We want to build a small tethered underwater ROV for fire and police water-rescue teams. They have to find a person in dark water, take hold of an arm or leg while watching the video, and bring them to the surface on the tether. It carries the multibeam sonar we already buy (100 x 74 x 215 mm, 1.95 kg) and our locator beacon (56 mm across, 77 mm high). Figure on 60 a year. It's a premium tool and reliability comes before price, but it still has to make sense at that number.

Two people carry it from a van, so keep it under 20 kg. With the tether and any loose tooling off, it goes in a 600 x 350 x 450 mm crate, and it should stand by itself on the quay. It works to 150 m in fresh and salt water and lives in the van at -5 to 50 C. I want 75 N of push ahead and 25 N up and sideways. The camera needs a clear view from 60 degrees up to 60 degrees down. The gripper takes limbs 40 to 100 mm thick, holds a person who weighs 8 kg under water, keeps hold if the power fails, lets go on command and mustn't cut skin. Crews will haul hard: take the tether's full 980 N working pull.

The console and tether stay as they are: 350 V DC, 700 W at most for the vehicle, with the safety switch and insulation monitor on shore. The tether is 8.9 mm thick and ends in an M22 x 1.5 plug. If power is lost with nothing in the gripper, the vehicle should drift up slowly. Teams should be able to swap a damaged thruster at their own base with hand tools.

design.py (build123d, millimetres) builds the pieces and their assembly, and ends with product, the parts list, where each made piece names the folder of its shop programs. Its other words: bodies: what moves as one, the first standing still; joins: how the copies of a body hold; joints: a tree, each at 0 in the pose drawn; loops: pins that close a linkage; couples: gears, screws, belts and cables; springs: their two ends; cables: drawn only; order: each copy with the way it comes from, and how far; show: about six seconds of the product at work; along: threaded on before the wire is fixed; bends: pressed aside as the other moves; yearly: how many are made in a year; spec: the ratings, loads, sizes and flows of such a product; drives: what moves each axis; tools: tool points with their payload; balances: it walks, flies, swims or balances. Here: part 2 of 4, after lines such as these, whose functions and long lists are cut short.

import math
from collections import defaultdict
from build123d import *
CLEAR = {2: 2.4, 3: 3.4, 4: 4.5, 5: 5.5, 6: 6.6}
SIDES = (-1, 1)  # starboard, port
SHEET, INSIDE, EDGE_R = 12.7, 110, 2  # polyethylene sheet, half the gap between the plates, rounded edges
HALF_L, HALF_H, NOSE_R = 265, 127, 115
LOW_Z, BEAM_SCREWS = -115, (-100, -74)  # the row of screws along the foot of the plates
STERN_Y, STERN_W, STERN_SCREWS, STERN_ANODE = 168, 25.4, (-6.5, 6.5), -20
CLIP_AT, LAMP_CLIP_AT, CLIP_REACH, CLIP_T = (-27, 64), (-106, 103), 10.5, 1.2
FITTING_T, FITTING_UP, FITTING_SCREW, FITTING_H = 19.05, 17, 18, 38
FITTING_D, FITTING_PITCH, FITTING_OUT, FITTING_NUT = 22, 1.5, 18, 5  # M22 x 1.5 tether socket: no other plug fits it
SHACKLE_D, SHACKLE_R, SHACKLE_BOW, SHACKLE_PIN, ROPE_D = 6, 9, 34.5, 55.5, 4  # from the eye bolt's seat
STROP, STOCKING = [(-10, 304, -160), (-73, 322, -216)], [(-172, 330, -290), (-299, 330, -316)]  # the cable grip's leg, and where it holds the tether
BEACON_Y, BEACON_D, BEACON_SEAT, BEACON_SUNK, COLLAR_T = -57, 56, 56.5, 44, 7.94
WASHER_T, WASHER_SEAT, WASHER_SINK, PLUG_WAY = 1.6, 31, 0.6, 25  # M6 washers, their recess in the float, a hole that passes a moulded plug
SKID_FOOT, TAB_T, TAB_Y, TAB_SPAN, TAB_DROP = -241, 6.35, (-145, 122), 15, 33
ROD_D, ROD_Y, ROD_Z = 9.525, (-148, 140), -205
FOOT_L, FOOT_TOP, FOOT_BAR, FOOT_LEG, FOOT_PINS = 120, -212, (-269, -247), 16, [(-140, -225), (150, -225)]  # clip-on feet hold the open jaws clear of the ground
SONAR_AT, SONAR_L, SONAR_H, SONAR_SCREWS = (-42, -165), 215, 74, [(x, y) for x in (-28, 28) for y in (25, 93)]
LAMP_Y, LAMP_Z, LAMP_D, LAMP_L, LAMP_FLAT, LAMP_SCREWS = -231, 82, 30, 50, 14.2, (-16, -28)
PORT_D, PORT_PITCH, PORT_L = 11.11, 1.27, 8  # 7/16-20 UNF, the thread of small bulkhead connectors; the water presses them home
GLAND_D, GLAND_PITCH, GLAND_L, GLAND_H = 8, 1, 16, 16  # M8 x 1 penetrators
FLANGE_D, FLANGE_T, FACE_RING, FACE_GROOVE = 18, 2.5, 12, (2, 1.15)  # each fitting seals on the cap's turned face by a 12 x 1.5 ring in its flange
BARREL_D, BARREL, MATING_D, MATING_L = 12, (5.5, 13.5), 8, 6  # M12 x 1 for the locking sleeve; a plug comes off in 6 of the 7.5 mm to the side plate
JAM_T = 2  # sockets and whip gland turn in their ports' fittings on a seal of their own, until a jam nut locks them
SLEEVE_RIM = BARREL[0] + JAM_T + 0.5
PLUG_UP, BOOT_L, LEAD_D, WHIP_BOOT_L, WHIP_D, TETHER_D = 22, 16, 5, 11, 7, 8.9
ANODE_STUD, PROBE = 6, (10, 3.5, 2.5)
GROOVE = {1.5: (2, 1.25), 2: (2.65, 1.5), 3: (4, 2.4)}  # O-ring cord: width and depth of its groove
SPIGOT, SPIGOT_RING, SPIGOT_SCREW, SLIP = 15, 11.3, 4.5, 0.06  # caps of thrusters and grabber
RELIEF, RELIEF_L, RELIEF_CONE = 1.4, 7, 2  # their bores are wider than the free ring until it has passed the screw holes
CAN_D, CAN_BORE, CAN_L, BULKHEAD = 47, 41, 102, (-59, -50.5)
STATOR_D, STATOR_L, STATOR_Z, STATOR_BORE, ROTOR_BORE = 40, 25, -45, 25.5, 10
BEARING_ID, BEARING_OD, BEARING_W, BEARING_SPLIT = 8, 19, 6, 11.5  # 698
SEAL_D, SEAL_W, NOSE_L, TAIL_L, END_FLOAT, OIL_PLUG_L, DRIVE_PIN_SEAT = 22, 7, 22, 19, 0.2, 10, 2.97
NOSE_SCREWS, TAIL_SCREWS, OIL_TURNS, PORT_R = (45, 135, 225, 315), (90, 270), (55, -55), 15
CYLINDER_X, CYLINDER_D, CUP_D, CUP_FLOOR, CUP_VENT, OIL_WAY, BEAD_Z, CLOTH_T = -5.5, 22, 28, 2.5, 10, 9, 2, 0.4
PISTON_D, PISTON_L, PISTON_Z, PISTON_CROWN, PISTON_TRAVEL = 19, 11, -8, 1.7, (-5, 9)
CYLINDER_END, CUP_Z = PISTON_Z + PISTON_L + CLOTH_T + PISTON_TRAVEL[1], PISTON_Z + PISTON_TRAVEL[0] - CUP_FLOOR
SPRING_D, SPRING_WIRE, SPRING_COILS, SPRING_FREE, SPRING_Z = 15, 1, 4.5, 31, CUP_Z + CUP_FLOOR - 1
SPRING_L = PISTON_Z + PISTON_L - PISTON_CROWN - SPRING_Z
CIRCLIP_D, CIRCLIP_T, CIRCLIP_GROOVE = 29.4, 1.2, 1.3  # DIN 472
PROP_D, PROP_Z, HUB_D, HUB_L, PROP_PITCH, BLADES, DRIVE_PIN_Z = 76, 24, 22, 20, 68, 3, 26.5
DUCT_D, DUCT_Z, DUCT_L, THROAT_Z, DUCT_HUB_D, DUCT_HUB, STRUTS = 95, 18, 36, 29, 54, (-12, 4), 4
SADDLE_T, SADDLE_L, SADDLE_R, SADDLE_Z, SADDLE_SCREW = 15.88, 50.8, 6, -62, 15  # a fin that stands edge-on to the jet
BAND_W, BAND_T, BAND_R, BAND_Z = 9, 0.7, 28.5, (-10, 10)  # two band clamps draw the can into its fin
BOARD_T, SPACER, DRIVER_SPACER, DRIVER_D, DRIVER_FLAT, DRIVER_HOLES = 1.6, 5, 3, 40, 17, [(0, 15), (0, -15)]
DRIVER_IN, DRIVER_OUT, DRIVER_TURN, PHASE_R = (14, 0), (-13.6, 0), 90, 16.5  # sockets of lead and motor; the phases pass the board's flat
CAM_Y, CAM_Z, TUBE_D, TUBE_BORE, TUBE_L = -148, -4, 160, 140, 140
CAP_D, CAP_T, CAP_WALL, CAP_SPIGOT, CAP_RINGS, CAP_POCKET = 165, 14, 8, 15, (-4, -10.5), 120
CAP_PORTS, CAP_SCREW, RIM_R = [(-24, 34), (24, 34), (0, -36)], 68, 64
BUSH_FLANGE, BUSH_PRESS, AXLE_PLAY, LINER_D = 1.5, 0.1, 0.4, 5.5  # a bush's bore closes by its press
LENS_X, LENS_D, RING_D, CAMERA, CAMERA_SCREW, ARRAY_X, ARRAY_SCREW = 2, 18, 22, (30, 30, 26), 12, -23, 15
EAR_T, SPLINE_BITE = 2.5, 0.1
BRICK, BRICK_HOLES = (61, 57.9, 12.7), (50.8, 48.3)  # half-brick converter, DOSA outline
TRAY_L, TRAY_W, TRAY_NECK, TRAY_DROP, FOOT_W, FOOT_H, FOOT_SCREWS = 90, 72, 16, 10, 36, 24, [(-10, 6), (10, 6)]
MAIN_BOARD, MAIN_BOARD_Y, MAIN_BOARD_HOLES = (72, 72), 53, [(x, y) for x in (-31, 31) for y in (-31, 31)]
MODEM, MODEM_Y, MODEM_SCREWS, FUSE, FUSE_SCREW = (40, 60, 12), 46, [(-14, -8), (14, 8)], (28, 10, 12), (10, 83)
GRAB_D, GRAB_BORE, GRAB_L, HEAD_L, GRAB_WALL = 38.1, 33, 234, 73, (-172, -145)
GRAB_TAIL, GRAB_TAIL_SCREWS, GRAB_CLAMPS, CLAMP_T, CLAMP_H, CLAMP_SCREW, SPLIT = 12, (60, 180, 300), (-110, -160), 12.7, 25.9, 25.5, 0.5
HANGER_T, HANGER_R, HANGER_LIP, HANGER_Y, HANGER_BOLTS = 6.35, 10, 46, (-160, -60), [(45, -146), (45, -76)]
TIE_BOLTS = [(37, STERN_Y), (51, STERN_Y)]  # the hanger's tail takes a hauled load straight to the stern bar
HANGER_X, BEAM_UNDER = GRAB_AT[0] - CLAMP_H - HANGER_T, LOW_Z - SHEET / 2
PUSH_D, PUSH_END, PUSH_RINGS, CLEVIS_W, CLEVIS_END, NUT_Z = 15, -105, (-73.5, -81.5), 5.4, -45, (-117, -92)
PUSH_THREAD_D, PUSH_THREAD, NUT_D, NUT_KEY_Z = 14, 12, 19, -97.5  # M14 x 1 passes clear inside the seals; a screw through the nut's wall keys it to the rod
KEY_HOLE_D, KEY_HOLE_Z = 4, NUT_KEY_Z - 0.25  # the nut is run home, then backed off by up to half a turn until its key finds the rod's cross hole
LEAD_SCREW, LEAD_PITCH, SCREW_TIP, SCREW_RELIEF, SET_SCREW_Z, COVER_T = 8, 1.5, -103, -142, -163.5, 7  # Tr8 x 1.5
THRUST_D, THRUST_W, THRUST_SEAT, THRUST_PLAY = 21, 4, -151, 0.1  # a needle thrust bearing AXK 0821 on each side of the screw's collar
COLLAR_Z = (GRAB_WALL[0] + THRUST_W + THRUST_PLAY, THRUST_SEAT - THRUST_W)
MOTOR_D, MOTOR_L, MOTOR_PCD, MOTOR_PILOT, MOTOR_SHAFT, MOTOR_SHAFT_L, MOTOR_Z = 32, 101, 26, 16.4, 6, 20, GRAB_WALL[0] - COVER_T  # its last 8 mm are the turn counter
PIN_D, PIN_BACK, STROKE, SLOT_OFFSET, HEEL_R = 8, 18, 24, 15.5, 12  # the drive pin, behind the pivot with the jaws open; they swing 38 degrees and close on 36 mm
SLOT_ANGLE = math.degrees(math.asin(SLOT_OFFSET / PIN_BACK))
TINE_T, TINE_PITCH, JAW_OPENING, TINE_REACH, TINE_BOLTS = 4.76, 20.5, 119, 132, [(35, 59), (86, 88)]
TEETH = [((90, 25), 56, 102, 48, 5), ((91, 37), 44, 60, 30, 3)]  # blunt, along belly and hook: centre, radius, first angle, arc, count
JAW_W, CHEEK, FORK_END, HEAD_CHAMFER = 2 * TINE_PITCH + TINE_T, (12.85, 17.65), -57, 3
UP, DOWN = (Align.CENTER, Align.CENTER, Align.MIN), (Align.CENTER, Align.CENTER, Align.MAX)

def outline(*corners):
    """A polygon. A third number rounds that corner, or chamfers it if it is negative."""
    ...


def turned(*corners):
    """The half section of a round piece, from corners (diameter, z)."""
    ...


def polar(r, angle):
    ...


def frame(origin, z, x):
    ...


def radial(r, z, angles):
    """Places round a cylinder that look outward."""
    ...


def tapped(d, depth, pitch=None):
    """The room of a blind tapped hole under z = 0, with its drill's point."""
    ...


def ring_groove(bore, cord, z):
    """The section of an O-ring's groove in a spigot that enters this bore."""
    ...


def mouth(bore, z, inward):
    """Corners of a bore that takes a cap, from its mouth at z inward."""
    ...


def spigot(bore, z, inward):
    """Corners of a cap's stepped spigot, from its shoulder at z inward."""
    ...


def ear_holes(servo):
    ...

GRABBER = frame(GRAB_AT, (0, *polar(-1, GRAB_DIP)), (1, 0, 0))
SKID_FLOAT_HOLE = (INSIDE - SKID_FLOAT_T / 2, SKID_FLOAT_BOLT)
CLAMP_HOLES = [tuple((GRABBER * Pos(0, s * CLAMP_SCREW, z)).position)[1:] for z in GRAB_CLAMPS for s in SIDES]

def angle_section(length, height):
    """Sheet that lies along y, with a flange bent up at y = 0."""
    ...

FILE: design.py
def make_board_tray():
    with BuildPart() as tray:
        extrude(angle_section(TRAY_L, FOOT_H), TRAY_W, both=True)
        half = [(FOOT_W / 2, -1), (FOOT_W / 2, TRAY_NECK, 2), (TRAY_W / 2, TRAY_NECK, 3), (TRAY_W / 2, TRAY_L, 3)]
        extrude(outline(*half, *[(-c[0], *c[1:]) for c in half[::-1]]), FOOT_H, mode=Mode.INTERSECT)
        with Locations((0, MAIN_BOARD_Y)):
            with Locations(*MAIN_BOARD_HOLES):
                Hole(1.5)
        with Locations(*[(x, MODEM_Y + y) for x, y in MODEM_SCREWS], FUSE_SCREW):
            Hole(CLEAR[3] / 2)
        with Locations(*[frame((x, 0, TRAY_DROP + z), (0, 1, 0), (1, 0, 0)) for x, z in FOOT_SCREWS]):
            Hole(CLEAR[3] / 2)
    return tray.part


# ---------------------------------------------------------------- grabber

MOTOR_SCREWS = [polar(MOTOR_PCD / 2, a) for a in NOSE_SCREWS]


def make_grabber_tube():
    (back, front), end, way, pocket = GRAB_WALL, -HEAD_L - GRAB_L, LEAD_SCREW + 0.5, THRUST_D + 0.5
    with BuildPart() as tube:
        revolve(turned(*mouth(GRAB_BORE, end, 1)[::-1], (GRAB_D, end), (GRAB_D, -HEAD_L), *mouth(GRAB_BORE, -HEAD_L, -1), (GRAB_BORE, front), (way, front),
                       (way, THRUST_SEAT), (pocket, THRUST_SEAT), (pocket, back), (GRAB_BORE, back)), Axis.Z)
        with Locations(*MOTOR_SCREWS):
            Hole(1.6)
        with Locations(*radial(GRAB_D / 2, -HEAD_L - SPIGOT_SCREW, NOSE_SCREWS), *radial(GRAB_D / 2, end + SPIGOT_SCREW, GRAB_TAIL_SCREWS)):
            Hole(1.6, 4)
    return tube.part


def make_grabber_head():
    bore, end, tip = PUSH_D + 0.1, -HEAD_L - SPIGOT, 10
    with BuildPart() as head:
        revolve(turned((bore, end), *spigot(GRAB_BORE, -HEAD_L, -1)[::-1], (GRAB_D, -HEAD_L), (GRAB_D, tip, -HEAD_CHAMFER), (bore, tip)), Axis.Z)
        revolve(ring_groove(GRAB_BORE, 2, -HEAD_L - SPIGOT_RING), Axis.Z, mode=Mode.SUBTRACT)
        with Locations(*[(0, 0, z) for z in PUSH_RINGS]):
            Cylinder(PUSH_D / 2 + 1.65, GROOVE[2][0], mode=Mode.SUBTRACT)  # the push rod's two seals
        with Locations((0, 0, FORK_END)):  # the fork: its cheeks stand between the tines
            Box(2 * CHEEK[0], 2 * GRAB_D, HEAD_L, align=UP, mode=Mode.SUBTRACT)
            with Locations(*[(s * (CHEEK[1] + 2), 0) for s in SIDES]):
                Box(4, GRAB_D, HEAD_L, align=UP, mode=Mode.SUBTRACT)
        with BuildSketch(Plane.YZ):
            Circle(PIN_D / 2)
            with Locations((0, -PIN_BACK - STROKE / 2)):
                SlotCenterToCenter(STROKE, PIN_D + 0.1, rotation=90)  # guides the drive pin and ends its stroke
        extrude(amount=GRAB_D, both=True, mode=Mode.SUBTRACT)
        with Locations(*radial((GRAB_BORE + RELIEF) / 2, -HEAD_L - SPIGOT_SCREW, NOSE_SCREWS)):
            add(tapped(3, 7), mode=Mode.SUBTRACT)
    return head.part


def make_grabber_tail():
    with BuildPart() as tail:
        revolve(turned((5, -GRAB_TAIL), (GRAB_D, -GRAB_TAIL, -3), (GRAB_D, 0), *spigot(GRAB_BORE, 0, 1), (5, SPIGOT)), Axis.Z)
        revolve(ring_groove(GRAB_BORE, 2, SPIGOT_RING), Axis.Z, mode=Mode.SUBTRACT)
        with Locations(*radial((GRAB_BORE + RELIEF) / 2, SPIGOT_SCREW, GRAB_TAIL_SCREWS)):
            add(tapped(3, 7), mode=Mode.SUBTRACT)
        with Locations(Pos(0, 0, -GRAB_TAIL) * Rot(180, 0, 0)):
            add(tapped(GLAND_D, GLAND_L + 1.5, GLAND_PITCH), mode=Mode.SUBTRACT)
    return tail.part


def make_push_rod():
    tip, floor, relief, bore = 10 - PIN_BACK, SCREW_TIP + STROKE + 2, PUSH_END + PUSH_THREAD, LEAD_SCREW + 0.5
    with BuildPart() as rod:
        revolve(turned((0, floor + 0.3 * bore), (bore, floor), (bore, PUSH_END), (PUSH_THREAD_D, PUSH_END, -0.7), (PUSH_THREAD_D, relief), (PUSH_THREAD_D - 1.4, relief),
                       (PUSH_THREAD_D - 1.4, relief + 2), (PUSH_THREAD_D, relief + 2), (PUSH_D, relief + 4), (PUSH_D, tip, -1), (0, tip)), Axis.Z)
        with BuildSketch(Plane.XZ):
            with Locations((0, CLEVIS_END)):
                RectangleRounded(CLEVIS_W, HEAD_L, 2.4, align=(Align.CENTER, Align.MIN))  # straddles the middle tine
        extrude(amount=PUSH_D, both=True, mode=Mode.SUBTRACT)
        with Locations(*radial(0, -PIN_BACK, [0])):
            Hole(PIN_D / 2)
        with Locations(*radial(0, KEY_HOLE_Z, [0])):
            Hole(KEY_HOLE_D / 2)
    return rod.part


def make_lead_nut():
    back, front = NUT_Z
    with BuildPart() as nut:
        revolve(turned((LEAD_SCREW, back), (NUT_D, back), (NUT_D, front, -0.5), (PUSH_THREAD_D, front), (PUSH_THREAD_D, PUSH_END + 2), (PUSH_THREAD_D + 0.4, PUSH_END + 2),
                       (PUSH_THREAD_D + 0.4, PUSH_END), (LEAD_SCREW, PUSH_END)), Axis.Z)
        with Locations(*radial(NUT_D / 2, NUT_KEY_Z, [0])):
            Hole(1.5, 5)
    return nut.part


SOCKET_Z = MOTOR_Z + MOTOR_SHAFT_L + 0.5  # the motor's shaft stops short of it, and takes no thrust


def make_lead_screw():
    (back, front), end = COLLAR_Z, GRAB_WALL[0] + 0.4
    with BuildPart() as screw:
        revolve(turned((0, SOCKET_Z + 0.3 * MOTOR_SHAFT), (MOTOR_SHAFT, SOCKET_Z), (MOTOR_SHAFT, end), (LEAD_SCREW, end, -0.3), (LEAD_SCREW, back), (THRUST_D - 1, back, -0.3),
                       (THRUST_D - 1, front, -0.3), (LEAD_SCREW, front), (LEAD_SCREW, SCREW_RELIEF - 2.5), (6.2, SCREW_RELIEF - 2.5), (6.2, SCREW_RELIEF),
                       (LEAD_SCREW, SCREW_RELIEF), (LEAD_SCREW, SCREW_TIP, -1), (0, SCREW_TIP)), Axis.Z)
        with Locations(*radial(THRUST_D / 2, SET_SCREW_Z, [0])):
            Hole(2, THRUST_D / 2)
    return screw.part


def make_bearing_cover():
    with BuildPart() as cover:
        revolve(turned((MOTOR_PILOT + 0.1, 0), (GRAB_BORE - 0.1, 0), (GRAB_BORE - 0.1, COVER_T, -0.5), (9, COVER_T), (9, 2.2), (MOTOR_PILOT + 0.1, 2.2)), Axis.Z)
        with Locations(*MOTOR_SCREWS):
            Hole(CLEAR[3] / 2)
    return cover.part


SLOT_L = math.sqrt((PIN_BACK + STROKE) ** 2 - SLOT_OFFSET ** 2) - math.sqrt(PIN_BACK ** 2 - SLOT_OFFSET ** 2)
SLOT_AT = Pos(-PIN_BACK, 0) * Rot(0, 0, SLOT_ANGLE) * Pos(-SLOT_L / 2, 0)


def make_tine():
    tip = JAW_OPENING / 2
    heel = [tuple((SLOT_AT * Pos(-SLOT_L / 2 - HEEL_R + 2, s * HEEL_R)).position)[:2] for s in SIDES]
    with BuildPart() as tine:
        with BuildSketch():
            add(outline((*heel[1], 11), (*heel[0], 11), (6, -7, 14), (58, 81, 56), (108, 81, 44), (TINE_REACH, tip - 0.6, 1.5), (TINE_REACH + 3.4, tip + 2.2, 1.5),
                        (109, 96, 48), (48, 96, 64), (8, 27, 40), (-24, 13, 20)))
            for centre, radius, first, arc, count in TEETH:
                with Locations(centre), PolarLocations(radius, count, first, arc, endpoint=True):
                    RectangleRounded(4.5, 4.5, 0.8, rotation=45)
            Circle(PIN_D / 2, mode=Mode.SUBTRACT)
            with Locations(SLOT_AT):
                SlotCenterToCenter(SLOT_L + 1, PIN_D + 0.2, mode=Mode.SUBTRACT)
            with Locations(*TINE_BOLTS):
                Circle(2.1, mode=Mode.SUBTRACT)
        extrude(amount=TINE_T / 2, both=True)
    return tine.part


def make_tine_spacer():
    return washer(4.2, 7.938, TINE_PITCH - TINE_T)


# With the jaws open and the two clips pulled, the pins draw out to starboard by hand; with its feet off too, the vehicle then stands on its skid
PIN_SHANK, PIN_HEAD, PIN_GRIP, PIN_HOLE, FOOT_CLIP = PIN_D - 0.04, 11.112, JAW_W + 0.5, JAW_W + 1.5, 2 * SHEET + 1.25


def clip_pin(hole):
    """A headed pin with a cross hole for its R-clip."""
    with BuildPart() as pin:
        revolve(turned((0, -1.5), (PIN_HEAD, -1.5), (PIN_HEAD, 0), (PIN_SHANK, 0), (PIN_SHANK, hole + 4, -0.8), (0, hole + 4)), Axis.Z)
        with Locations(*radial(0, hole, [0])):
            Hole(1)
    return pin.part


def make_jaw_pin():
    return clip_pin(PIN_HOLE)


def make_foot_pin():
    return clip_pin(FOOT_CLIP)


def clamp_half(hole):
    half = CLAMP_SCREW + 6
    with BuildPart() as clamp:
        with BuildSketch():
            add(outline((-half, SPLIT), (half, SPLIT), (half, CLAMP_H), (-half, CLAMP_H)))
            Circle(GRAB_D / 2, mode=Mode.SUBTRACT)
        extrude(amount=CLAMP_T / 2, both=True)
        with Locations(*[frame((s * CLAMP_SCREW, 0, 0), (0, 1, 0), (1, 0, 0)) for s in SIDES]):
            Hole(hole / 2)
    return clamp.part


def make_grabber_cradle():
    return clamp_half(5)


def make_grabber_clamp():
    return clamp_half(CLEAR[5])


def make_grabber_hanger():
    (front, rear), top, (tail, end) = HANGER_Y, BEAM_UNDER + 1, (STERN_Y - 38, STERN_Y + STERN_W / 2)  # the wide tail resists the twist of a haul
    corner = lambda side, z: (*tuple((GRABBER * Pos(0, side * (CLAMP_SCREW + 10), z)).position)[1:], 9)
    with BuildPart() as hanger:
        extrude(outline((front, -214, 10), (-90, -214, 10), corner(-1, GRAB_CLAMPS[0] + 10), corner(-1, GRAB_CLAMPS[1] - 10), (8, -190, 12), (end, -182, 12),
                        (end, top), (tail, top), (tail, -142, 4), (rear, -154, 8), (rear, top), (front, top)), HANGER_LIP)
        extrude(Plane.YZ * outline((-260, 0), (BEAM_UNDER, 0, HANGER_R + HANGER_T), (BEAM_UNDER, HANGER_LIP), (BEAM_UNDER - HANGER_T, HANGER_LIP),
                                   (BEAM_UNDER - HANGER_T, HANGER_T, HANGER_R), (-260, HANGER_T)), HALF_L, both=True, mode=Mode.INTERSECT)
        with BuildSketch():
            with Locations((-112, -170)):
                RectangleRounded(60, 52, 14)
            with Locations((-33, -193)):
                Circle(18)
        extrude(amount=HANGER_T, mode=Mode.SUBTRACT)
        with Locations((ROD_Y[0], ROD_Z), *CLAMP_HOLES):
            Hole(CLEAR[5] / 2)
        with Locations(*[frame((y, BEAM_UNDER, x - HANGER_X), (0, 1, 0), (1, 0, 0)) for x, y in HANGER_BOLTS + TIE_BOLTS]):
            Hole(CLEAR[6] / 2, 2 * HANGER_T)
    return hanger.part


SONAR_HOLES = [(SONAR_AT[0] + x, SONAR_AT[1] + y) for x, y in SONAR_SCREWS]


def make_skid_beam():
    with BuildPart() as beam:
        extrude(outline((-INSIDE, -114, 2), (-90, -114, 8), (-90, -160, 12), (60, -160, 12), (60, -114, 8), (INSIDE, -114, 2), (INSIDE, -60, 2), (-INSIDE, -60, 2)), SHEET)
        with Locations(*HANGER_BOLTS, *SONAR_HOLES, SKID_FLOAT_HOLE):
            Hole(CLEAR[6] / 2)
        with Locations(*[frame((s * INSIDE, y, SHEET / 2), (s, 0, 0), (0, 1, 0)) for s in SIDES for y in BEAM_SCREWS]):
            add(tapped(5, 19), mode=Mode.SUBTRACT)
    return beam.part


# ---------------------------------------------------------------- bought parts

HEADS = {"Button": {3: (5.7, 1.65, 2), 4: (7.6, 2.2, 2.5), 5: (9.5, 2.75, 3), 6: (10.5, 3.3, 4)},
         "Cap": {2: (3.8, 2, 1.5), 3: (5.5, 3, 2.5), 4: (7, 4, 3), 5: (8.5, 5, 4), 6: (10, 6, 5)}, "Set": {3: (3, 0, 1.5), 4: (4, 0, 2)}}  # across, high, key
STANDARDS = {"Button": "ISO7380", "Cap": "ISO4762", "Set": "ISO4026"}
NUTS = {4: (7, 3.2, 5), 5: (8, 4.7, 6.2), 6: (10, 5.2, 7)}  # across flats, hexagon, whole height


def hexagon(flats, z=0):
    with BuildSketch(Plane.XY.offset(z)) as sketch:
        RegularPolygon(flats / 2, 6, major_radius=False)
    return sketch.sketch


def washer(bore, d, thick):
    with BuildPart() as ring:
        Cylinder(d / 2, thick, align=UP)
        Hole(bore / 2)
    return ring.part


def make_screw(kind, d, length):
    across, high, key = HEADS[kind][d]
    head = {"Button": [(across, 0), (across, 0.5 * high, 0.5 * high), (0.42 * across, high)], "Cap": [(across, 0), (across, high, -0.08 * d)], "Set": []}[kind]
    with BuildPart() as screw:
        revolve(turned((0, -length), (d, -length, -0.11 * d), (d, 0), *head, (0, high)), Axis.Z)
        extrude(hexagon(key, high), -(0.55 * high or 0.5 * d), mode=Mode.SUBTRACT)
    return screw.part


def make_locknut(d):
    flats, high, whole = NUTS[d]
    with BuildPart() as nut:
        extrude(hexagon(flats), high)
        Cylinder(0.46 * flats, whole, align=UP)
        Hole(d / 2)
    return nut.part


def make_o_ring(bore, cord):
    with BuildPart() as ring:
        Torus((bore + cord) / 2, cord / 2)
    return ring.part


def make_circlip():
    outer, wide, lug, gap = CIRCLIP_D / 2, 2.9, 4.8, 5.4
    with BuildPart() as clip:
        with BuildSketch():
            Circle(outer)
            with Locations((0.2 * wide, 0)):
                Circle(outer - 0.8 * wide, mode=Mode.SUBTRACT)
            with Locations(*[polar(outer - lug / 2 - 0.3, s * 23) for s in SIDES]):
                Circle(lug / 2)
                Circle(1, mode=Mode.SUBTRACT)  # for the pliers
            Rectangle(CIRCLIP_D, gap, align=(Align.MIN, Align.CENTER), mode=Mode.SUBTRACT)
        extrude(amount=CIRCLIP_T)
    return clip.part


def make_drive_pin():
    with BuildPart() as pin:
        revolve(turned((0, 0), (3, 0, -0.3), (3, 16, -0.3), (0, 16)), Axis.Z)
    return pin.part


def make_stator():
    with BuildPart() as stack:
        add(washer(STATOR_BORE, STATOR_D, STATOR_L))
        with PolarLocations(STATOR_BORE / 2, 12):
            Box(2.4, 1.2, STATOR_L, align=UP, mode=Mode.SUBTRACT)  # slot mouths
    return stack.part


def make_windings():
    with BuildPart() as coils:
        for z in (-3.6, STATOR_L):
            revolve(turned((28, z, -1), (STATOR_D - 3, z, -1), (STATOR_D - 3, z + 3.6, -1), (28, z + 3.6, -1)), Axis.Z)
    return coils.part


def make_rotor():
    with BuildPart() as rotor:
        add(washer(ROTOR_BORE, STATOR_BORE - 0.8, STATOR_L + 4))
        with PolarLocations(STATOR_BORE / 2, 14):
            Box(5, 0.5, STATOR_L + 4, align=UP, mode=Mode.SUBTRACT)  # between the magnets
    return rotor.part


def make_shaft_seal():
    with BuildPart() as seal:
        revolve(turned((11, 0), (SEAL_D, 0, -0.5), (SEAL_D, SEAL_W, -0.5), (18, SEAL_W), (18, 2), (12.4, 2), (13, 6.6), (11.2, 6.6), (BEARING_ID - 0.3, 5), (10.8, 2)), Axis.Z)
    return seal.part


def make_penetrator():
    with BuildPart() as gland:
        revolve(turned((0, -GLAND_L), (GLAND_D, -GLAND_L, -0.6), (GLAND_D, 0), (10, 0), (10, 9), (7, GLAND_H), (0, GLAND_H)), Axis.Z)
        extrude(hexagon(11), 6)
        Hole(LEAD_D / 2)
    return gland.part


def make_diaphragm():
    crown, roll, bead = PISTON_Z + PISTON_L, -4, BEAD_Z - 2
    with BuildPart() as diaphragm:
        revolve(turned((0, crown), (PISTON_D, crown, 1), (PISTON_D, roll, 0.7), (CYLINDER_D, roll, 0.7), (CYLINDER_D, BEAD_Z - CLOTH_T, 0.5), (CUP_D - 2.8, BEAD_Z - CLOTH_T),
                       (CUP_D - 2.8, bead, 0.5), (CUP_D - 0.6, bead, 0.5), (CUP_D - 0.6, BEAD_Z), (CYLINDER_D - 2 * CLOTH_T, BEAD_Z, 0.9), (CYLINDER_D - 2 * CLOTH_T, roll + CLOTH_T, 0.3),
                       (PISTON_D + 2 * CLOTH_T, roll + CLOTH_T, 0.3), (PISTON_D + 2 * CLOTH_T, crown + CLOTH_T, 1.4), (0, crown + CLOTH_T)), Axis.Z)
    return diaphragm.part


def make_oil_valve():
    with BuildPart() as valve:
        revolve(turned((0, -OIL_PLUG_L), (5, -OIL_PLUG_L, -0.5), (5, 0), (6.5, 0), (6.5, 8, 1), (0, 8)), Axis.Z)
        extrude(hexagon(8), 3.5)
    return valve.part


def make_band_clamp():
    corner, r = (BAND_R, SADDLE_T / 2), CAN_D / 2
    leaves = math.degrees(math.atan2(corner[1], corner[0]) + math.acos(r / math.hypot(*corner)))  # where the band lifts off the can
    with BuildSketch() as held:
        Circle(r)
        Polygon((0, 0), polar(r, -leaves), (corner[0], -corner[1]), corner, polar(r, leaves), align=None)
    with BuildPart() as clamp:
        with BuildSketch():
            add(held.sketch)
            offset(amount=BAND_T)
        extrude(amount=BAND_W / 2, both=True)
        worm = frame((-r - 4.3, 0, 0), (0, 1, 0), (1, 0, 0))
        with Locations(worm):
            Cylinder(4.2, 14)
        extrude(worm * hexagon(7, 7), 5)
        extrude(held.sketch, BAND_W, both=True, mode=Mode.SUBTRACT)
    return clamp.part


def make_anode():
    with BuildPart() as anode:
        revolve(turned((0, -ANODE_STUD), (5, -ANODE_STUD, -0.5), (5, 0), (0, 0)), Axis.Z)
        extrude(hexagon(16), 9)
    return anode.part


def port_fitting(high):
    width, depth = FACE_GROOVE
    with BuildPart() as fitting:
        revolve(turned((0, -PORT_L), (PORT_D, -PORT_L, -0.7), (PORT_D, 0), (FACE_RING, 0), (FACE_RING, depth), (FACE_RING + 2 * width, depth), (FACE_RING + 2 * width, 0),
                       (FLANGE_D, 0), (FLANGE_D, FLANGE_T), (0, FLANGE_T)), Axis.Z)
        extrude(hexagon(14, FLANGE_T), high - FLANGE_T)
    return fitting.part


def swivel_fitting():
    """It is screwed home at any angle; then its core is turned the way that the lead runs, and the jam nut is tightened."""
    with BuildPart() as fitting:
        add(port_fitting(BARREL[0]))
        extrude(Rot(0, 0, 30) * hexagon(14, BARREL[0]), JAM_T)
    return fitting.part


def keyed(d):
    """The round of a connector's insert, with the flat that clocks it."""
    with BuildSketch() as sketch:
        Circle(d / 2)
        with Locations((-d / 2, 0)):
            Rectangle(2, d, mode=Mode.SUBTRACT)
    return sketch.sketch


def make_bulkhead_socket():
    foot, top = BARREL
    with BuildPart() as socket:
        add(swivel_fitting())
        revolve(turned((0, foot), (BARREL_D, foot), (BARREL_D, top, -0.5), (0, top)), Axis.Z)
        extrude(Pos(0, 0, top) * keyed(MATING_D), -MATING_L, mode=Mode.SUBTRACT)
    return socket.part


def elbow(cable, foot, length):
    """The moulding that turns a lead along the cap."""
    with BuildPart() as moulding:
        revolve(turned((0, foot), (cable + 6, foot), (cable + 6, PLUG_UP + cable / 2 + 2, 2), (0, PLUG_UP + cable / 2 + 2)), Axis.Z)
        with Locations(frame((0, 0, PLUG_UP), (1, 0, 0), (0, 1, 0))):
            Cone(cable / 2 + 1.6, cable / 2 + 0.8, length, align=UP)
    return moulding.part


def make_lead_plug():
    top = BARREL[1]
    with BuildPart() as plug:
        revolve(turned((0, top), (10.8, top), (10.8, top + 2), (8.6, top + 2), (8.6, top + 3.7), (0, top + 3.7)), Axis.Z)
        extrude(Pos(0, 0, top) * keyed(MATING_D), -MATING_L)
        add(elbow(LEAD_D, top + 3.7, BOOT_L))
    return plug.part


def make_locking_sleeve():
    top = BARREL[1]
    with BuildPart() as sleeve:
        revolve(turned((BARREL_D, SLEEVE_RIM), (17, SLEEVE_RIM), (17, top + 3.5, -0.8), (8.8, top + 3.5), (8.8, top + 2), (BARREL_D, top + 2)), Axis.Z)
        with PolarLocations(8.5, 8):
            Box(1.2, 2, 3 * top, mode=Mode.SUBTRACT)  # flutes for the fingers
    return sleeve.part


def make_whip_gland():
    with BuildPart() as gland:
        add(swivel_fitting())
        add(elbow(WHIP_D, BARREL[0], WHIP_BOOT_L))
    return gland.part


def make_tether_socket():
    with BuildPart() as socket:
        revolve(turned((0, -FITTING_T - 7), (12, -FITTING_T - 7), (FITTING_D, -FITTING_T - 4), (FITTING_D, FITTING_OUT, -0.9), (0, FITTING_OUT)), Axis.Z)
        extrude(hexagon(27, -FITTING_T), -4)
        extrude(Pos(0, 0, FITTING_OUT) * keyed(15), -14, mode=Mode.SUBTRACT)
    return socket.part


def make_socket_nut():
    with BuildPart() as nut:
        extrude(hexagon(27), FITTING_NUT)
        Hole(FITTING_D / 2)
    return nut.part


def make_tether_plug():
    with BuildPart() as plug:
        revolve(turned((0, FITTING_OUT), (20, FITTING_OUT), (20, FITTING_OUT + 5), (16, FITTING_OUT + 5), (16, 30), (TETHER_D + 2, 46), (0, 46)), Axis.Z)
        extrude(Pos(0, 0, FITTING_OUT) * keyed(15), -14)
    return plug.part


def make_tether_sleeve():
    rim, lip = FITTING_NUT + 1, FITTING_OUT + 5
    with BuildPart() as sleeve:
        revolve(turned((FITTING_D, rim), (30, rim), (30, 30, 3), (21, 30), (21, lip + 3), (16.4, lip + 3), (16.4, lip), (FITTING_D, lip)), Axis.Z)
    return sleeve.part


def make_depth_sensor():
    with BuildPart() as sensor:
        add(port_fitting(10))
        with Locations((0, 0, 10)):
            Hole(1.5, 4)
    return sensor.part


def make_servo_case(servo):
    middle = servo["ax"] - servo["l"] / 2
    with BuildPart() as case:
        with Locations((middle, 0, -servo["down"])):
            Box(servo["l"], servo["w"], servo["up"] + servo["down"], align=UP)
        with Locations((middle, 0)):
            Box(servo["ears"], servo["w"], EAR_T, align=UP)
        Cylinder(servo["boss"] / 2, servo["up"] + servo["bh"], align=UP)
        with Locations(*ear_holes(servo)):
            Hole(servo["hole"] / 2)
        with Locations((0, 0, servo["up"] + servo["bh"])):
            Hole(servo["spline"] / 2 + 0.1, 2)
    return case.part


def make_servo_output(servo):
    top = servo["up"] + servo["bh"] + servo["sh"]
    with BuildPart() as output:
        with Locations((0, 0, top)):
            Cylinder(servo["spline"] / 2, servo["sh"] + 2, align=DOWN)
            with PolarLocations(servo["spline"] / 2, 21):
                Box(0.5, 0.3, servo["sh"] - 0.4, align=DOWN, mode=Mode.SUBTRACT)
            Hole(servo["screw"] / 2, 4.7)
    return output.part


def make_camera():
    with BuildPart() as camera:
        Box(*CAMERA, align=UP)
        fillet(camera.edges().filter_by(Axis.Z), 2)
        revolve(turned((0, -26), (10, -25.4, 12), (LENS_D - 2, -24), (LENS_D, -24), (LENS_D, 0), (0, 0)), Axis.Z)
        for z, length in ((-26.5, 1.5), (-6.8, 6.8)):  # the focus ring turns between these
            with Locations((0, 0, z)):
                add(washer(LENS_D - 2, RING_D - 1, length))
                add(washer(LENS_D - 2, LENS_D, 3))
        with GridLocations(2 * CAMERA_SCREW, 2 * CAMERA_SCREW, 2, 2):
            Hole(1, 5.5)
    return camera.part


def make_led_array():
    with BuildPart() as array:
        Box(18, 2 * ARRAY_SCREW + 8, 2, align=UP)
        Box(14, 14, 3.5, align=UP)
        with Locations(*[(0, s * ARRAY_SCREW) for s in SIDES]):
            Hole(1.6)
    return array.part


def make_lamp_led():
    with BuildPart() as module:
        Cylinder(7.7, 1.6, align=UP)
        with Locations((0, 0), *[polar(4.8, 60 * k) for k in range(6)]):
            Cylinder(1.7, 3.4, align=UP)
    return module.part


def make_converter():
    with BuildPart() as brick:
        Box(*BRICK, align=DOWN)
        fillet(brick.edges().filter_by(Axis.Z), 3)
        with GridLocations(*BRICK_HOLES, 2, 2):
            Hole(1.65)
        with GridLocations(10, BRICK_HOLES[1], 3, 2):
            Cylinder(1, BRICK[2] + 4, align=DOWN)  # input and output pins
    return brick.part


def make_modem():
    with BuildPart() as modem:
        Box(*MODEM, align=DOWN)
        with Locations(*MODEM_SCREWS):
            Hole(1.5, 6)
    return modem.part


def make_fuse_holder():
    with BuildPart() as holder:
        Box(*FUSE, align=DOWN)
        fillet(holder.edges().group_by(Axis.Z)[0].filter_by(Axis.X), 2)
        Hole(1.5, 4)
    return holder.part


def make_leak_probe():
    with BuildPart() as probe:
        Box(*PROBE, align=UP)
    return probe.part


def make_earth_lug():
    with BuildPart() as lug:
        Cylinder(4, 1.6, align=UP)
        Box(8, 4, 1.6, align=(Align.MIN, Align.CENTER, Align.MIN))
        with Locations(frame((7, 0, 2.15), (1, 0, 0), (0, 1, 0))):
            Cylinder(2.1, 7, align=UP)
        Hole(2.15)
    return lug.part


def make_wire_bush():
    with BuildPart() as bush:
        revolve(turned((4, -3.25), (LINER_D, -3.25, -0.3), (LINER_D, 0), (9.5, 0), (9.5, 0.75), (4, 0.75)), Axis.Z)
    return bush.part


def make_gear_motor():
    with BuildPart() as motor:
        revolve(turned((0, -MOTOR_L), (24, -MOTOR_L, 1), (24, 8 - MOTOR_L), (26, 8 - MOTOR_L), (26, -36), (MOTOR_D, -36), (MOTOR_D, 0, -0.5), (MOTOR_PILOT, 0), (MOTOR_PILOT, 2), (6.1, 2), (6.1, -5), (0, -5)), Axis.Z)
        with Locations(*MOTOR_SCREWS):
            Hole(1.5, 7)
        with Locations(*[(s * 9, 0, -MOTOR_L) for s in SIDES]):
            Box(0.5, 2.5, 4, align=DOWN)  # terminals
    return motor.part


def make_gear_motor_shaft():
    with BuildPart() as shaft:
        revolve(turned((0, -5), (MOTOR_SHAFT - 0.02, -5), (MOTOR_SHAFT - 0.02, MOTOR_SHAFT_L, -0.4), (0, MOTOR_SHAFT_L)), Axis.Z)
        with Locations((MOTOR_SHAFT / 2, 0, 4)):
            Box(1, MOTOR_SHAFT, MOTOR_SHAFT_L, align=UP, mode=Mode.SUBTRACT)
    return shaft.part


def make_r_clip():
    wire, loop, bend, high, tip = 1.6, 3.8, 3.2, 5.1, 19  # DIN 11024
    grip = (PIN_SHANK + wire) / 2 - 0.2  # the bent leg presses on the pin
    waist = math.sqrt((grip + bend) ** 2 - high ** 2)
    back = -waist - math.sqrt((bend + loop) ** 2 - (high - loop) ** 2)
    f, g = loop / (loop + bend), grip / (grip + bend)
    with BuildPart() as clip:
        with BuildLine() as path:
            leg = Line((tip, 0), (back, 0))
            for end in ((back - f * (waist + back), loop + f * (high - loop)), (-g * waist, g * high), (g * waist, g * high), (waist + 0.77 * bend, high - 0.64 * bend)):
                leg = TangentArc(leg @ 1, end, tangent=leg % 1)
        with BuildSketch(Plane.YZ.offset(tip)):
            Circle(wire / 2)
        sweep(path=path.line)
    return clip.part


def make_sonar():
    with BuildPart() as sonar:
        with BuildSketch(Plane.XZ):
            RectangleRounded(100, SONAR_H, 14, align=(Align.CENTER, Align.MAX))
        extrude(amount=-SONAR_L)
        extrude(outline((0, -5, 110), (52, 12), (52, SONAR_L, 24), (-52, SONAR_L, 24), (-52, 12)), -SONAR_H, mode=Mode.INTERSECT)  # the curved transducer face
        with Locations(*SONAR_SCREWS):
            Hole(3, 13)
        with Locations(frame((0, SONAR_L, -SONAR_H / 2), (0, 1, 0), (1, 0, 0))):
            Cylinder(8, 16, align=UP)
    return sonar.part


def make_beacon():
    with BuildPart() as beacon:
        revolve(turned((0, -BEACON_SUNK), (BEACON_D, -BEACON_SUNK, -1), (BEACON_D, 0), (47, 0), (47, 27), (52, 27, 1), (52, 33, 2), (0, 33)), Axis.Z)
        with Locations((0, 0, -BEACON_SUNK)):
            Cylinder(PORT_D / 2, PORT_L + 2, align=UP, mode=Mode.SUBTRACT)  # the port of its connector
    return beacon.part


def make_eye_bolt():
    with BuildPart() as bolt:  # DIN 580 M8
        revolve(turned((0, -13), (8, -13, -0.8), (8, 0), (20, 0), (20, 3), (12, 6), (0, 6)), Axis.Z)
        with Locations((0, 0, 18.5)):
            Torus(14, 4, rotation=(90, 0, 0))
    return bolt.part


def make_shackle():
    with BuildPart() as shackle:
        with BuildLine(Plane.YZ) as bow:
            CenterArc((0, SHACKLE_BOW), SHACKLE_R, 180, 180)
            for side in SIDES:
                Line((side * SHACKLE_R, SHACKLE_BOW), (side * SHACKLE_R, SHACKLE_PIN))
        with BuildSketch(Pos(0, SHACKLE_R, SHACKLE_PIN)):
            Circle(SHACKLE_D / 2 - 0.05)
        sweep(path=bow.line)
        with Locations(*radial(SHACKLE_R, SHACKLE_PIN, (90, 270))):
            Cylinder(SHACKLE_D, SHACKLE_D)
            Hole(SHACKLE_D / 2)
    return shackle.part


def make_shackle_pin():
    length = 2 * SHACKLE_R + SHACKLE_D
    with BuildPart() as pin:
        revolve(turned((0, -length), (SHACKLE_D, -length, -0.6), (SHACKLE_D, 0), (9, 0), (9, 2), (0, 2)), Axis.Z)
        extrude(Plane.XZ * outline((-4, 2), (4, 2), (4, 10, 3), (-4, 10, 3)), 1.5, both=True)
    return pin.part


EYE_AT = frame((0, STERN_Y + STERN_W / 2, LOW_Z), (0, 1, 0), (1, 0, 0))

def make_cable_grip():
    eye_r, (start, end) = 7, map(Vector, STOCKING)
    eye = (EYE_AT * Pos(0, 0, SHACKLE_PIN - (SHACKLE_D + ROPE_D) / 2 + eye_r)).position
    stocking = Plane(start, x_dir=(0, 1, 0), z_dir=end - start)
    leaves, ferrule = eye + (0, eye_r + 1, 0), stocking.location * Pos(0, -TETHER_D / 2 - ROPE_D)
    with BuildPart() as grip:
        with BuildLine() as leg:
            FilletPolyline(leaves, leaves + (0, 30, 0), *STROP, *[(ferrule * Pos(0, 0, z)).position for z in (-20, 2)], radius=28)
        with BuildSketch(Plane(leaves, z_dir=(0, 1, 0))):
            Circle(ROPE_D / 2)
        sweep(path=leg.line)
        with Locations(eye):
            Torus(eye_r, ROPE_D / 2)
        with Locations(frame(eye + (0, eye_r - 3, 0), (0, 1, 0), (1, 0, 0)), ferrule):
            Cylinder(ROPE_D - 0.2, 12, align=UP)  # swaged ferrules
        with Locations(stocking):
            add(washer(TETHER_D, TETHER_D + 2, (end - start).length))  # the woven stocking
    return grip.part


def make_lead_clip():
    with BuildPart() as clip:
        with BuildSketch(Plane.XZ):
            Rectangle(CLIP_REACH + 5, 2 * CLIP_T, align=(Align.MIN, Align.MIN))
            with Locations((0, LEAD_D / 2 + CLIP_T)):
                Circle(LEAD_D / 2 + CLIP_T)
                Circle(LEAD_D / 2, mode=Mode.SUBTRACT)
        extrude(amount=5, both=True)
        with Locations((CLIP_REACH, 0)):
            Hole(2.2)
    return clip.part


# ---------------------------------------------------------------- places, joins and order of assembly

PLACES, BODIES, JOINS, JOINTS, DRIVES, SPRINGS, BENDS, CABLES = defaultdict(list), defaultdict(list, frame=[]), [], [], [], [], [], []
FLIP = Rot(180, 0, 0)
X, Y, Z = Vector(1, 0, 0), Vector(0, 1, 0), Vector(0, 0, 1)
LIFT = FOOT_L - SKID_FOOT  # it stands on its feet


def put(piece, *places, body="frame"):
    """Places copies of a piece in the vehicle and gives their names."""
    first = len(PLACES[piece])
    PLACES[piece] += [Pos(0, 0, LIFT) * place for place in places]
    names = [f"{piece}-{first + k + 1}" for k in range(len(places))]
    BODIES[body] += names
    return names


def copies(piece, shape):
    return [place * shape for place in PLACES[piece]]


def point(at, x=0, y=0, z=0):
    return (at * Pos(x, y, z)).position


def lifted(spot):
    return [round(v, 3) for v in Vector(spot) + Z * LIFT]


def axis(at, way=Z):
    return point(at, *way) - at.position


def step(names, way, travel):
    return {"put": names, "from": [round(v, 6) for v in way], "travel": travel}


def group(name, steps, way, travel):
    return [{"group": name, "steps": steps}, step(["@" + name], way, travel)]


def inserted(piece, places, travel, body="frame"):
    """Copies that each come in along their own axis: one step for each direction."""
    ways = defaultdict(list)
    for place in places:
        ways[tuple(round(v, 6) + 0.0 for v in axis(place))] += put(piece, place, body=body)
    return [step(names, way, travel) for way, names in ways.items()]


def screws(kind, d, length, places, body="frame", beyond=2):
    return inserted(f"{kind} screw M{d}x{length}", places, length + beyond, body)


def washered(length, places):
    """M6 screws that bear on plastic."""
    return [*inserted("Washer M6", places, 5), *screws("Button", 6, length, [place * Pos(0, 0, WASHER_T) for place in places])]


def sprung(d, length, places):
    """Screws on wave washers, which keep them tight."""
    return [*inserted(f"Wave washer M{d}", places, 5), *screws("Button", d, length, [place * Pos(0, 0, 0.5) for place in places])]


def join(a, b, how):
    JOINS.append([a[0], b[0], how])


def joint(name, on, at, kind="hinge", **more):
    JOINTS.append({"name": name, "type": kind, "on": on, "moves": name, "at": lifted(at.position), "axis": [round(v, 6) for v in axis(at)], **more})


def across(x, y=0, z=0, side=1):
    """A place that looks athwartships, with its y upward."""
    return frame((x, y, z), X * side, Y * side)


def cable(d, *corners, finish="black rubber", last="frame", moving=0):
    """A cable through these corners, bent to three diameters. Its last few points may ride on another body."""
    spots = [Vector(c) for c in corners]
    ways = [(b - a).normalized() for a, b in zip(spots, spots[1:])]
    run = [(spots[0], ways[0])]
    for corner, before, after in zip(spots[1:], ways, ways[1:]):
        cut = 3.05 * d * math.tan(math.radians(before.get_angle(after)) / 2)
        run += [(corner - before * cut, before), (corner + after * cut, after)]
    run.append((spots[-1], ways[-1]))
    run = [run[0], *[b for a, b in zip(run, run[1:-1]) if (b[0] - a[0]).dot(b[1]) > 1 and (b[0] - spots[-1]).length > 1], run[-1]]
    CABLES.append({"d": d, "finish": finish, "through": [[last if k >= len(run) - moving else "frame", lifted(p), [round(v, 4) for v in w]] for k, (p, w) in enumerate(run)]})


def cores(d, spread, *corners, colours=("red", "black"), pins=None, **more):
    """Single wires that run side by side; the last stretch of each may stand off to its pin of a socket."""
    for k, colour in enumerate(colours):
        shift = Vector(spread) * 1.1 * d * (k - (len(colours) - 1) / 2)
        cable(d, *[Vector(c) + shift for c in corners[:-2]], *[Vector(c) + (pins[k] if pins else shift) for c in corners[-2:]], finish=f"{colour} plastic", **more)


def bearing(at, housing, shaft, body):
    outer, inner = put("Bearing outer ring", at), put("Bearing inner ring", at, body=body)
    join(outer, housing, "press")
    join(inner, shaft, "press")
    return outer + inner


def fittings(piece, places):
    """Fittings screwed into a cap on their face rings. Their tails pass the port with bare contacts, which then click into the plug's housing."""
    return [*inserted("O-ring 12x1.5", [place * Pos(0, 0, FACE_GROOVE[1] / 2) for place in places], 5), *inserted(piece, places, PORT_L + 2)]


def plugs(places):
    """The moulded plugs of the leads, each locked to its socket by a captive sleeve."""
    return [step(put("Lead plug", place) + put("Locking sleeve", place), axis(place), MATING_L + 1) for place in places]


def leak_probe(at, on):
    """A sponge-tipped probe, stuck on at the lowest point of a housing."""
    probe = put("Leak probe", at)
    join(probe, on, "glue")
    return step(probe, axis(at), 5)


def boot(at, beyond=0):
    return point(at, BOOT_L + beyond, 0, PLUG_UP)


def gland(at, beyond):
    """Where the lead leaves the thruster at this place."""
    return point(at, PORT_R, 0, -CAN_L - TAIL_L - GLAND_H - beyond)


def thruster(name, at, hand):
    spin, out, tail_at = f"{name} propeller", axis(at), at * Pos(0, 0, -CAN_L)
    board_at = at * Pos(0, 0, BULKHEAD[0] - DRIVER_SPACER) * Rot(0, 0, DRIVER_TURN) * FLIP
    cylinder = lambda z=0: tail_at * Pos(CYLINDER_X, 0, z)
    along = lambda z: at * Pos(0, 0, z)
    can, nose, tail = put("Thruster can", at), put("Thruster nose", at), put("Thruster tail", tail_at)
    shaft, rotor = put("Thruster shaft", at, body=spin), put("Motor rotor", along(STATOR_Z - 2), body=spin)
    stator = put("Motor stator", along(STATOR_Z)) + put("Motor windings", along(STATOR_Z))
    seal, pin = put("Shaft seal", along(NOSE_L - 0.5) * FLIP), put("Drive pin", at * radial(-8, DRIVE_PIN_Z, [0])[0], body=spin)
    circlip = put("Bore circlip", cylinder(CUP_Z - CIRCLIP_T))
    for a, b, how in ((stator, can, "glue"), (rotor, shaft, "glue"), (seal, nose, "press"), (pin, shaft, "press"), (circlip, tail, "snap")):
        join(a, b, how)
    oil = f"{name} compensator"
    spring, piston, diaphragm = put("Piston spring", cylinder(SPRING_Z)), put("Piston", cylinder(PISTON_Z), body=oil), put("Diaphragm", cylinder())
    SPRINGS.append({"copy": spring[0], "from": ["frame", lifted(cylinder(SPRING_Z).position)], "to": [oil, lifted(cylinder(SPRING_Z + SPRING_L).position)]})
    BENDS.append(diaphragm + piston)
    joint(oil, "frame", cylinder(PISTON_Z), "slide", range=list(PISTON_TRAVEL), holds_by="load")
    joint(spin, "frame", at)
    DRIVES.append({"joint": spin, "by": [stator[0], rotor[0]], "rated": 0.3, "peak": 0.4, "speed": 27000})
    # Phases and lead plug into the board; each has a fold of wire that reaches out of the can
    roof, edge, motor, lead = CAN_L - SPIGOT + BULKHEAD[0] - DRIVER_SPACER, -DRIVER_FLAT - 0.8, DRIVER_OUT[0], DRIVER_IN[0]
    coils = BULKHEAD[0] - DRIVER_SPACER - STATOR_Z + 3.6
    phases = [(-PHASE_R - 0.5, coils), (-PHASE_R - 0.5, -4), (edge, -1), (edge, roof - 1), (4, roof - 1), (4, 10), (motor + 8.8, 10), (motor + 8.8, roof - 2.6), (motor, roof - 2.6), (motor, BOARD_T)]
    cores(1.4, axis(board_at, Y), *[point(board_at, x, 0, z) for x, z in phases], colours=("red", "white", "black"))
    fold = [(0, PORT_R, roof + 2), (0, PORT_R, 7), (-11, 8, 7), (-11, 8, roof - 1), (6, 8, roof - 1), (lead, 0, roof - 1), (lead, 0, BOARD_T)]
    cores(1.4, axis(board_at, Y), *[point(board_at, *corner) for corner in fold])
    return [{"put": can},
            step(bearing(along(BULKHEAD[1] - BEARING_W), can, shaft, spin), out, 60),
            step(stator, out, 55),
            *group(f"{name} rotor", [{"put": shaft}, step(rotor, -out, 45)], out, 60),
            # A stepped sleeve presses on the nose and, through the empty seal bore, on the inner ring, so the balls carry nothing; the seal follows
            *group(f"{name} nose", [{"put": nose}, step(put("O-ring 38x2", along(-SPIGOT_RING)), -out, 10), step(bearing(at, nose, shaft, spin), -out, 25)], out, 72),
            step(seal, out, 50),
            step(pin, axis(at, X), 16),
            step(put("Duct", at), out, 70),
            *screws("Button", 3, 12, [at * p for p in radial(DUCT_HUB_D / 2 - 0.06, -SPIGOT_SCREW, NOSE_SCREWS)]),
            step(put(f"{hand} propeller", along(PROP_Z), body=spin), out, 35),
            step(put("Washer M5", along(PROP_Z + HUB_L), body=spin), out, 12),
            step(put("Locknut M5", along(PROP_Z + HUB_L + 1), body=spin), out, 12),
            step(put("Short spacer", *[board_at * Pos(x, y, -DRIVER_SPACER) for x, y in DRIVER_HOLES]), -out, 45),
            step(put("Driver board", board_at), -out, 45),
            *screws("Button", 3, 10, [board_at * Pos(x, y, BOARD_T) for x, y in DRIVER_HOLES]),
            *group(f"{name} tail", [
                {"put": tail},
                step(put("O-ring 38x2", tail_at * Pos(0, 0, SPIGOT_RING)), out, 10),
                step(diaphragm, -out, 25), step(piston, -out, 25), step(spring, -out, 25),
                step(put("Spring cup", cylinder()), -out, 25),
                step(circlip, -out, 6),
                step(put("Penetrator", tail_at * Pos(PORT_R, 0, -TAIL_L) * FLIP * Rot(0, 0, 30)), -out, 20),
                *[step(put(piece, tail_at * Pos(*polar(PORT_R, turn), -TAIL_L) * FLIP), -out, 14) for piece, turn in zip(("Oil plug", "Oil valve"), OIL_TURNS)]], -out, 20),
            *screws("Button", 3, 10, [tail_at * p for p in radial(CAN_D / 2, SPIGOT_SCREW, TAIL_SCREWS)])]


def bands(at):
    """Two band clamps, threaded through the fin at this place and closed round the last can."""
    names = put("Band clamp", *[at * Pos(0, 0, z) for z in BAND_Z])
    JOINS.extend([name, f"Thruster can-{len(PLACES['Thruster can'])}", "clamp"] for name in names)
    return {"put": names, "in_place": "threaded"}


CAP_AT = {s: across(s * TUBE_L / 2, CAM_Y, CAM_Z, s) for s in SIDES}
LAMP_PORT = {s: CAP_AT[s] * Pos(*CAP_PORTS[s < 0], CAP_T) * Rot(0, 0, 90 - s * 40) for s in SIDES}
CAMERA_PORT = CAP_AT[1] * Pos(*CAP_PORTS[1], CAP_T) * Rot(0, 0, 20)
LAMP_AT = {s: frame((s * (INSIDE - LAMP_FLAT), LAMP_Y, LAMP_Z), -Y, X * s) for s in SIDES}
